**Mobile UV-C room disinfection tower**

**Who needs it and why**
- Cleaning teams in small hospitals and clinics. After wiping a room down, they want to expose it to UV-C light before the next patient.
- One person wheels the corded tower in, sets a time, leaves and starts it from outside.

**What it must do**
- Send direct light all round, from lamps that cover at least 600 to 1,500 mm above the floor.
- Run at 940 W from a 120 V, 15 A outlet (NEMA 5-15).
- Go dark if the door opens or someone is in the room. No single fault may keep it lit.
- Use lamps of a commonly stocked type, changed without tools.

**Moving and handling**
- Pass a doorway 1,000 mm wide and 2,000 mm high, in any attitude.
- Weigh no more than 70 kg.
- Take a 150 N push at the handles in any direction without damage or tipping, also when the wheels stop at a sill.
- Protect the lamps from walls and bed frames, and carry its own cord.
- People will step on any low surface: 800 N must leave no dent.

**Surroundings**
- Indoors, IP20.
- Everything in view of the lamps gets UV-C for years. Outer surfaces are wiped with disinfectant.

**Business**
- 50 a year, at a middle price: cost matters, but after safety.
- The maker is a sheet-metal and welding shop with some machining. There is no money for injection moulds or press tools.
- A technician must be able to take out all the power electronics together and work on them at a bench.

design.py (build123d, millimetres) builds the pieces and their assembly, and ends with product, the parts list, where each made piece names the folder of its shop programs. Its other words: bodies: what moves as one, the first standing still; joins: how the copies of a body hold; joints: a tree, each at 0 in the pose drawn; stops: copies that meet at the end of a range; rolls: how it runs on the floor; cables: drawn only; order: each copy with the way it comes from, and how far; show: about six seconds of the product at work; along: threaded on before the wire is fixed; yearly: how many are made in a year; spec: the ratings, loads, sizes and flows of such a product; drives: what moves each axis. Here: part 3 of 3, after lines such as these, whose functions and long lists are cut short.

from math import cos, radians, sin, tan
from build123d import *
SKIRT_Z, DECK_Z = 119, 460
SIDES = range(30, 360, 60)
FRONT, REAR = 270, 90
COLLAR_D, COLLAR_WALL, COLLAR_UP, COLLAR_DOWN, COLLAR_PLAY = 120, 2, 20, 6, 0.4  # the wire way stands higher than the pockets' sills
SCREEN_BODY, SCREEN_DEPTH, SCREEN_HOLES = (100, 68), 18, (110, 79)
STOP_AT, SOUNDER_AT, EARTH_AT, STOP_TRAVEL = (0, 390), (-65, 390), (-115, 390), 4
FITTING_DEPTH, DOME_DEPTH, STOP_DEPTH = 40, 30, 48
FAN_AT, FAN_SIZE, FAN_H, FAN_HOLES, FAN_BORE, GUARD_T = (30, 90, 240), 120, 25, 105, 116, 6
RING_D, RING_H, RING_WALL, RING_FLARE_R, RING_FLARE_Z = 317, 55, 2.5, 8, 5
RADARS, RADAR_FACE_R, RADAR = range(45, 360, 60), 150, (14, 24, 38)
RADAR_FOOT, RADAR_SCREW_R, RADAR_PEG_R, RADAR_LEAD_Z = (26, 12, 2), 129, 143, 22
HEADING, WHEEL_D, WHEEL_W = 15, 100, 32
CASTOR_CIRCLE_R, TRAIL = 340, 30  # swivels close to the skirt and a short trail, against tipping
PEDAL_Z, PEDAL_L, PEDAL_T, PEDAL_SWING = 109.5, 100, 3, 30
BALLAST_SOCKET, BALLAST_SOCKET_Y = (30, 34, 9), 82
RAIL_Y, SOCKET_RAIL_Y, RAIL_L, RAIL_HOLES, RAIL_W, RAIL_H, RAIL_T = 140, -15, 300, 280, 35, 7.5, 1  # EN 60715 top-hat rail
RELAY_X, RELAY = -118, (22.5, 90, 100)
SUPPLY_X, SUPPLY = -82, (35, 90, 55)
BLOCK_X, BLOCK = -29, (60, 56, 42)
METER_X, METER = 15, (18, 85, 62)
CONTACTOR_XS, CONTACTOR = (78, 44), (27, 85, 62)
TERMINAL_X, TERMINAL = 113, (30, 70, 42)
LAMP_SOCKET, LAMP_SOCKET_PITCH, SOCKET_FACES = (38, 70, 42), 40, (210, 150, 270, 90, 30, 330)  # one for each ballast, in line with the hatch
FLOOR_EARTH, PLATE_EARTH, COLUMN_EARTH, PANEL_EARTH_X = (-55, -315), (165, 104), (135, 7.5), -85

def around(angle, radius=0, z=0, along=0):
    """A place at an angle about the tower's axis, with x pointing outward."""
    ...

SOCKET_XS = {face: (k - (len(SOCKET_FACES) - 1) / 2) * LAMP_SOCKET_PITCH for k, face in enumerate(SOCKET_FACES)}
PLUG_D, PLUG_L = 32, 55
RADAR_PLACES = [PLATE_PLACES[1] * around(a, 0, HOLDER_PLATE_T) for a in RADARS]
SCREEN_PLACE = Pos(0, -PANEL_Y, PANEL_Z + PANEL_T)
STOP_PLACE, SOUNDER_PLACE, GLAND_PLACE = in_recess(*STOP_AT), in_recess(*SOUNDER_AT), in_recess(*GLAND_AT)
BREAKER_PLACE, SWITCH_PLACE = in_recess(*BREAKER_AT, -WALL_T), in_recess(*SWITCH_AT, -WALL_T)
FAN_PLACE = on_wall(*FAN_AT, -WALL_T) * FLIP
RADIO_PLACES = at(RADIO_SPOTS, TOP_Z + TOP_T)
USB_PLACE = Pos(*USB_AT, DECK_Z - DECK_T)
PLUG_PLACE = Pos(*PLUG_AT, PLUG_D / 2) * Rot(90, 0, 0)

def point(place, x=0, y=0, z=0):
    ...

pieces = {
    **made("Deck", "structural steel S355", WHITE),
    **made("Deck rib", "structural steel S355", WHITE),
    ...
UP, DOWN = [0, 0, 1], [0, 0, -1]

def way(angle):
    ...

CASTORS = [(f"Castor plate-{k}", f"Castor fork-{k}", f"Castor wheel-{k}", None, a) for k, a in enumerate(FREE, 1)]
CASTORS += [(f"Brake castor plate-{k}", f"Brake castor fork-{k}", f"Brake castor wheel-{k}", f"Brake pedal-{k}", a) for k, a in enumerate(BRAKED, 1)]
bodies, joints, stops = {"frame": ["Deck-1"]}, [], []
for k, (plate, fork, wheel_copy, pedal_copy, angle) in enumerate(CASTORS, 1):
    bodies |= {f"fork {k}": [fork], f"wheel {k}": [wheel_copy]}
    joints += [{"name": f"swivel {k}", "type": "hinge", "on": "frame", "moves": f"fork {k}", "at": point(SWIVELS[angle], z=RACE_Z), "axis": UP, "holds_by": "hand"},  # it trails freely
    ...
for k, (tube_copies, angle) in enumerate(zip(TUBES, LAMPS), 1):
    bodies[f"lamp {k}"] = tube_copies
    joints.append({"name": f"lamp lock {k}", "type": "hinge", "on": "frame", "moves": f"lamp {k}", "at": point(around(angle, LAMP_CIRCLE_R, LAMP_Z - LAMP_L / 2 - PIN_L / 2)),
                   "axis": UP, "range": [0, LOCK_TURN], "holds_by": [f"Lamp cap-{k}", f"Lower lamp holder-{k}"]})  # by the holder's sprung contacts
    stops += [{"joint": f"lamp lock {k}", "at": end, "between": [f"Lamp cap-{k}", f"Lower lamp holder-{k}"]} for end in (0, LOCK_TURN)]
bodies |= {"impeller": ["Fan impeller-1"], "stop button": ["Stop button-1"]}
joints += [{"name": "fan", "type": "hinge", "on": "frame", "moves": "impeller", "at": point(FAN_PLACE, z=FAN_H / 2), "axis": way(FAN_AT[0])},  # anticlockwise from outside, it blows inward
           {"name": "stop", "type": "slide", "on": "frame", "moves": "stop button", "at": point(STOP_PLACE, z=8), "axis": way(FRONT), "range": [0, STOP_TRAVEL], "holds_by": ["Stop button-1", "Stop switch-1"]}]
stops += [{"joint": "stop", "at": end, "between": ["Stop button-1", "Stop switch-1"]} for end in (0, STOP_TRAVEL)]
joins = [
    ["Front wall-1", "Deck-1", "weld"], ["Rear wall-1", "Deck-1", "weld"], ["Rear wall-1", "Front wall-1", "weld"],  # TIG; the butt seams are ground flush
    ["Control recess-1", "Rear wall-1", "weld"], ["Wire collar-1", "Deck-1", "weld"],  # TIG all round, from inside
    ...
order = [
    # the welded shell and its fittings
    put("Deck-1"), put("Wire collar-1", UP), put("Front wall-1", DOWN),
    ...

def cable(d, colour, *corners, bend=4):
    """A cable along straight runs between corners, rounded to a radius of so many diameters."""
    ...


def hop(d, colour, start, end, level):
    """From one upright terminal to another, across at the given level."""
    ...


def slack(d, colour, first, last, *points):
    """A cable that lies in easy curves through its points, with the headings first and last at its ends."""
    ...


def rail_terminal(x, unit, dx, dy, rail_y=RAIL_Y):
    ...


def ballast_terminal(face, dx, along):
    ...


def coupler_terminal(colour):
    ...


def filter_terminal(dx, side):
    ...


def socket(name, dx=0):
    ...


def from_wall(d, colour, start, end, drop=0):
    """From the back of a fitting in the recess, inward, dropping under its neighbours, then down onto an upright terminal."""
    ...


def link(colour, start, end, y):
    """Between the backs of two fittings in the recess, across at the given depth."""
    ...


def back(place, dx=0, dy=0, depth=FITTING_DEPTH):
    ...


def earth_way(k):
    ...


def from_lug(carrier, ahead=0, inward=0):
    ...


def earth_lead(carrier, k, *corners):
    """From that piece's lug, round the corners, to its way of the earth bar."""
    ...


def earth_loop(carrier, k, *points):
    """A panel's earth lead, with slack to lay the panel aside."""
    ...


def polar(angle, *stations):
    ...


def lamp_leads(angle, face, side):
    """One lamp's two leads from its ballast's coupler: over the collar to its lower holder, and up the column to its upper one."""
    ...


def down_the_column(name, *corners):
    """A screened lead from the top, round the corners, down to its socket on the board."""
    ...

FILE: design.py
# Supply rails
#   120 V AC, 7.9 A: plug, 14 AWG cord, gland, 15 A breaker (live), two-pole switch, mains coupler, line filter, then the supply and contactor 1.
#   120 V AC switched, 7.6 A: contactor 1, contactor 2 in series, current sensor, lamp terminal, a three-core 18 AWG feed (1.3 A) to each ballast.
#   Lamps, 0.8 A each: an eight-core lead from each ballast to its socket; from its coupler, a two-core FEP lead to each of four holders.
#   24 V DC, 0.6 A of 1.5: power supply to the board. Fan 0.13 A on Q1, sounder 0.02 A on Q2, coils 0.08 A each on Q3 and Q4, safety relay 0.08 A,
#     six sensors and two radio receivers 0.02 A each.
#   5 V DC, 0.3 A of 1: the board's converter, for its controller, the screen (serial lead) and the USB bridge (panel socket).
#   Earth, 14 AWG: cord to the earth bar in the shell; from the bar to a stud on the shell, each panel, each holder plate and the column, and through
#     the mains coupler to the floor's stud, the line filter and the lamp terminal, which earths the ballasts. Top plate, posts and handle ring
#     are screwed to these on bare, masked faces.
#   Every lead to the board ends in a keyed JST plug that fits only sockets of its own kind. XH, at 24 V: fan and sounder 2 poles, supply 3, sensors 4,
#     contactors 5, stop button 6, radio receiver 7, safety relay 9. PH, at 5 V: current sensor 2, screen 4, USB 5.
#     These and seven couplers, all reached through the hatch, part the shell from the chassis.
# Stop circuit
#   Two channels, each through one contact of the stop button, three sensors 120 degrees apart and its own radio receiver (remote, one door sensor).
#   Each channel sees all round by itself, from 0.6 m off the axis; the safety relay compares the two and finds a short to 24 V or between them.
#   If either opens, the relay drops both contactors and stays off. Only a new pulse from Q5 and Q6 resets it, and that passes the mirror contacts
#   of both contactors, so a welded one bars the start. The controller, under its watchdog, reads the relay's outputs, the mirror contacts and
#   the lamp current: less than six ballasts' current fails the cycle, and current with the coils off sounds the alarm.
# Air: in through the filter in a rear face, across the ballasts (80 W), up the collar and out of the rings' pockets.
CORD_D, FEED_D, HARNESS_D, CORE_D, LAMP_WIRE, SIGNAL_D, FAN_WIRE, JACKET_IN = 9, 6, 8, 3, 4, 4, 1.5, 20
OVER_COLLAR = DECK_Z + COLLAR_UP + 9
CORD_ON_FLOOR = [(260, 560), (420, 460), (575, 285), (650, 150), (730, 35), (860, -15), (1000, -55), (1065, -160), (1010, -265), (890, -340), (800, -400),
                 (780, -490), (850, -575), (945, -660), (925, -755), (820, -750), (770, -640), (820, -520), (950, -465), (1085, -545)]
FIRST, SECOND = CONTACTOR_XS
POLES = (("black", -4), ("white", 4))
MAINS_POLES = {"black": -9, "white": 0, "green": 9}  # L, N and PE along the rail: each runs straight through the mains coupler and its terminal

cord = slack(CORD_D, "#c4c8cc", way(-20), way(FRONT), *[(x, y, CORD_D / 2) for x, y in CORD_ON_FLOOR], point(PLUG_PLACE, z=-PLUG_L))
cord["through"][:0] = [["frame", point(GLAND_PLACE, z=z), way(REAR)] for z in (-JACKET_IN, 50)] + [["frame", point(GLAND_PLACE, -25, -150, 170), [0.3, 0.3, -0.9]]]

cables = [
    cord,
    # in the shell
    link("black", back(GLAND_PLACE, 2, 2, JACKET_IN), back(BREAKER_PLACE, -8), 288),
    link("white", back(GLAND_PLACE, -2, 2, JACKET_IN), back(SWITCH_PLACE, 5, 10), 278),
    link("green", back(GLAND_PLACE, 0, -2, JACKET_IN), earth_way(8), 268),
    link("black", back(BREAKER_PLACE, 8), back(SWITCH_PLACE, -5, 10), 288),
    *[from_wall(CORE_D, colour, back(SWITCH_PLACE, dx, -10), coupler_terminal(colour), drop) for (colour, dx), drop in zip(POLES, (0, 10))],
    from_wall(CORE_D, "green", earth_way(7), coupler_terminal("green"), 20),
    earth_lead("Control recess-1", 6, from_lug("Control recess-1", 20), from_lug("Control recess-1", 20, 90)),
    earth_lead("Holder plate-2", 5, from_lug("Holder plate-2", 64), (*from_lug("Holder plate-2", 64)[:2], 380)),
    earth_lead("Holder plate-1", 4, from_lug("Holder plate-1", 10), *polar(PLATE_EARTH[0], (68, OVER_COLLAR), (41, OVER_COLLAR), (41, 400))),
    earth_lead("Column-1", 3, from_lug("Column-1", 15), from_lug("Column-1", 15, 27), (*from_lug("Column-1", 15, 27)[:2], 420)),
    earth_loop("Hatch-1", 0, (-88, -370, 262), (-135, -300, 255), (-170, -240, 340), (-210, -100, 300), (-190, 100, 340)),
    earth_loop("Screen panel-1", 1, (-88, -208, 436), (-150, -200, 415), (-235, -130, 380), (-240, 30, 330), (-170, 150, 350)),
    earth_loop("Rear panel-1", 2, (-88, 208, 436), (-150, 190, 420), (-225, 130, 400), (-170, 90, 370), (-115, 170, 335)),
    *[lead for face in SIDES for angle, side in ((face - 30, -1), (face, 1)) for lead in lamp_leads(angle, face, side)],
    *[down_the_column(f"sensor {k}", point(p, RADAR_FACE_R - RADAR[0], 0, RADAR_LEAD_Z), point(p, 14, 0, RADAR_LEAD_Z)) for k, p in enumerate(RADAR_PLACES, 1)],
    *[down_the_column(f"radio {k}", point(p, z=-DOME_DEPTH)) for k, p in enumerate(RADIO_PLACES, 1)],
    from_wall(SIGNAL_D, "yellow", back(STOP_PLACE, depth=STOP_DEPTH), socket("stop")),
    from_wall(SIGNAL_D, "grey", back(SOUNDER_PLACE, depth=DOME_DEPTH), socket("sounder")),
    *[cable(FAN_WIRE, colour, *[point(FAN_PLACE, dx, -y, z) for y, z in ((FAN_SIZE / 2, FAN_H / 2), (FAN_SIZE / 2 + 20, FAN_H / 2), (FAN_SIZE / 2 + 20, 100))],
            (*socket("fan", dx)[:2], 300), socket("fan", dx)) for colour, dx in (("red", -1.25), ("black", 1.25))],
    slack(SIGNAL_D, "grey", DOWN, DOWN, point(SCREEN_PLACE, z=-SCREEN_DEPTH), (20, -280, 390), (100, -300, 330), (40, -300, 275), (-10, -215, 245), (*socket("screen")[:2], 190), socket("screen")),  # service loop
    cable(SIGNAL_D, "black", point(USB_PLACE, z=-30), point(USB_PLACE, z=-60), (*socket("usb")[:2], 340), socket("usb")),
    # on the chassis
    *[hop(CORE_D, colour, rail_terminal(TERMINAL_X, TERMINAL, dx, -27), filter_terminal(dx, 1), 224 + dx / 2) for colour, dx in MAINS_POLES.items()],
    hop(CORE_D, "green", rail_terminal(TERMINAL_X, TERMINAL, MAINS_POLES["green"], 27), rail_terminal(BLOCK_X, BLOCK, 24, 20), 256),
    cable(CORE_D, "green", from_lug("Floor-1"), from_lug("Floor-1", 15), (*from_lug("Floor-1", 15)[:2], 250), (135, -200, 250),
          (*rail_terminal(TERMINAL_X, TERMINAL, MAINS_POLES["green"], -32)[:2], 250), rail_terminal(TERMINAL_X, TERMINAL, MAINS_POLES["green"], -32)),
    *[hop(CORE_D, colour, filter_terminal(dx, -1), rail_terminal(FIRST, CONTACTOR, dx, -38), 240 + dx / 2) for colour, dx in POLES],

    *[hop(CORE_D, colour, filter_terminal(4 * dx, -1), rail_terminal(SUPPLY_X, SUPPLY, dx, 36), 296 + dx) for colour, dx in POLES],
    *[hop(CORE_D, colour, rail_terminal(FIRST, CONTACTOR, dx, 38), rail_terminal(SECOND, CONTACTOR, -dx, 38), 238 + dx) for colour, dx in POLES],
    hop(CORE_D, "black", rail_terminal(SECOND, CONTACTOR, 4, -38), rail_terminal(METER_X, METER, 0, -38), 234),
    hop(CORE_D, "black", rail_terminal(METER_X, METER, 0, 38), rail_terminal(BLOCK_X, BLOCK, 16, 20), 238),
    hop(CORE_D, "white", rail_terminal(SECOND, CONTACTOR, -4, -38), rail_terminal(BLOCK_X, BLOCK, 24, -20), 242),
    *[hop(FEED_D, "grey", rail_terminal(BLOCK_X, BLOCK, dx, dy), ballast_terminal(face, 0, BALLAST_SOCKET_Y), level)
      for face, dx, dy, level in zip(SIDES, (4, -8, -20, -22, -10, 2), (20, 20, 20, -20, -20, -20), (266, 248, 282, 248, 258, 276))],
    *[hop(HARNESS_D, "white", ballast_terminal(face, 0, -BALLAST_SOCKET_Y), rail_terminal(x, LAMP_SOCKET, 0, 27 if face < 180 else -27, SOCKET_RAIL_Y), 280 if face == 150 else 240)
      for face, x in SOCKET_XS.items()],
    hop(SIGNAL_D, "red", rail_terminal(SUPPLY_X, SUPPLY, 0, -36), socket("supply"), 246),
    hop(FEED_D, "yellow", rail_terminal(RELAY_X, RELAY, 0, -36), socket("relay"), 306),
    hop(SIGNAL_D, "blue", rail_terminal(FIRST, CONTACTOR, 0, -28), socket("contactor 1"), 284),
    hop(SIGNAL_D, "blue", rail_terminal(SECOND, CONTACTOR, 0, -28), socket("contactor 2"), 290),
    hop(SIGNAL_D, "grey", rail_terminal(METER_X, METER, 0, -28), socket("current"), 268),
]

SWIVEL_NAMES = [f"swivel {k}" for k in range(1, len(CASTORS) + 1)]
BRAKES_IN_REACH = [f"brake {k}" for k, castor in enumerate(CASTORS, 1) if castor[3] and cos(radians(castor[4] - HEADING)) > 0.5]

product = {
    "name": "UV disinfection tower",
    "yearly": 50,
    "pieces": pieces,
    "bodies": bodies,
    "joins": joins,
    "joints": joints,
    "stops": stops,
    "drives": [{"joint": "fan", "by": ["Fan frame-1", "Fan impeller-1"], "rated": 0.006, "peak": 0.012, "speed": 14400}],
    "rolls": {"along": way(HEADING), "wheels": [[f"wheel {k}", castor[2]] for k, castor in enumerate(CASTORS, 1)]},
    "cables": cables,
    "order": order,
    "show": [
        {"move": {"roll": 350}, "seconds": 1.5},
        {"move": {"roll": 350 - 2 * TRAIL, **dict.fromkeys(SWIVEL_NAMES, 180)}, "seconds": 1},
        {"move": {**dict.fromkeys(BRAKES_IN_REACH, PEDAL_SWING), "lamp lock 10": 90}, "seconds": 0.6},
        {"move": {"lamp lock 10": 0}, "seconds": 0.5},
        {"light": True, "move": {"fan": 2160}, "seconds": 2.2, "steady": True},
        {"move": {"stop": STOP_TRAVEL}, "seconds": 0.2},
    ],
    "spec": {
        "size": [None, None, 1720],  # to the top plate
        "grams": 66000,
        "volts": 120,
        "watts": 940,
        "ip": 20,
        "flows": [{"of": "air", "in": point(FAN_PLACE, 30, 0, -1), "out": point(around(0, RING_D / 2 - 6, DECK_Z + 40))}],
        "loads": [{"on": "Upper grip-5", "newtons": 150, "way": way(REAR)}],
    },
}
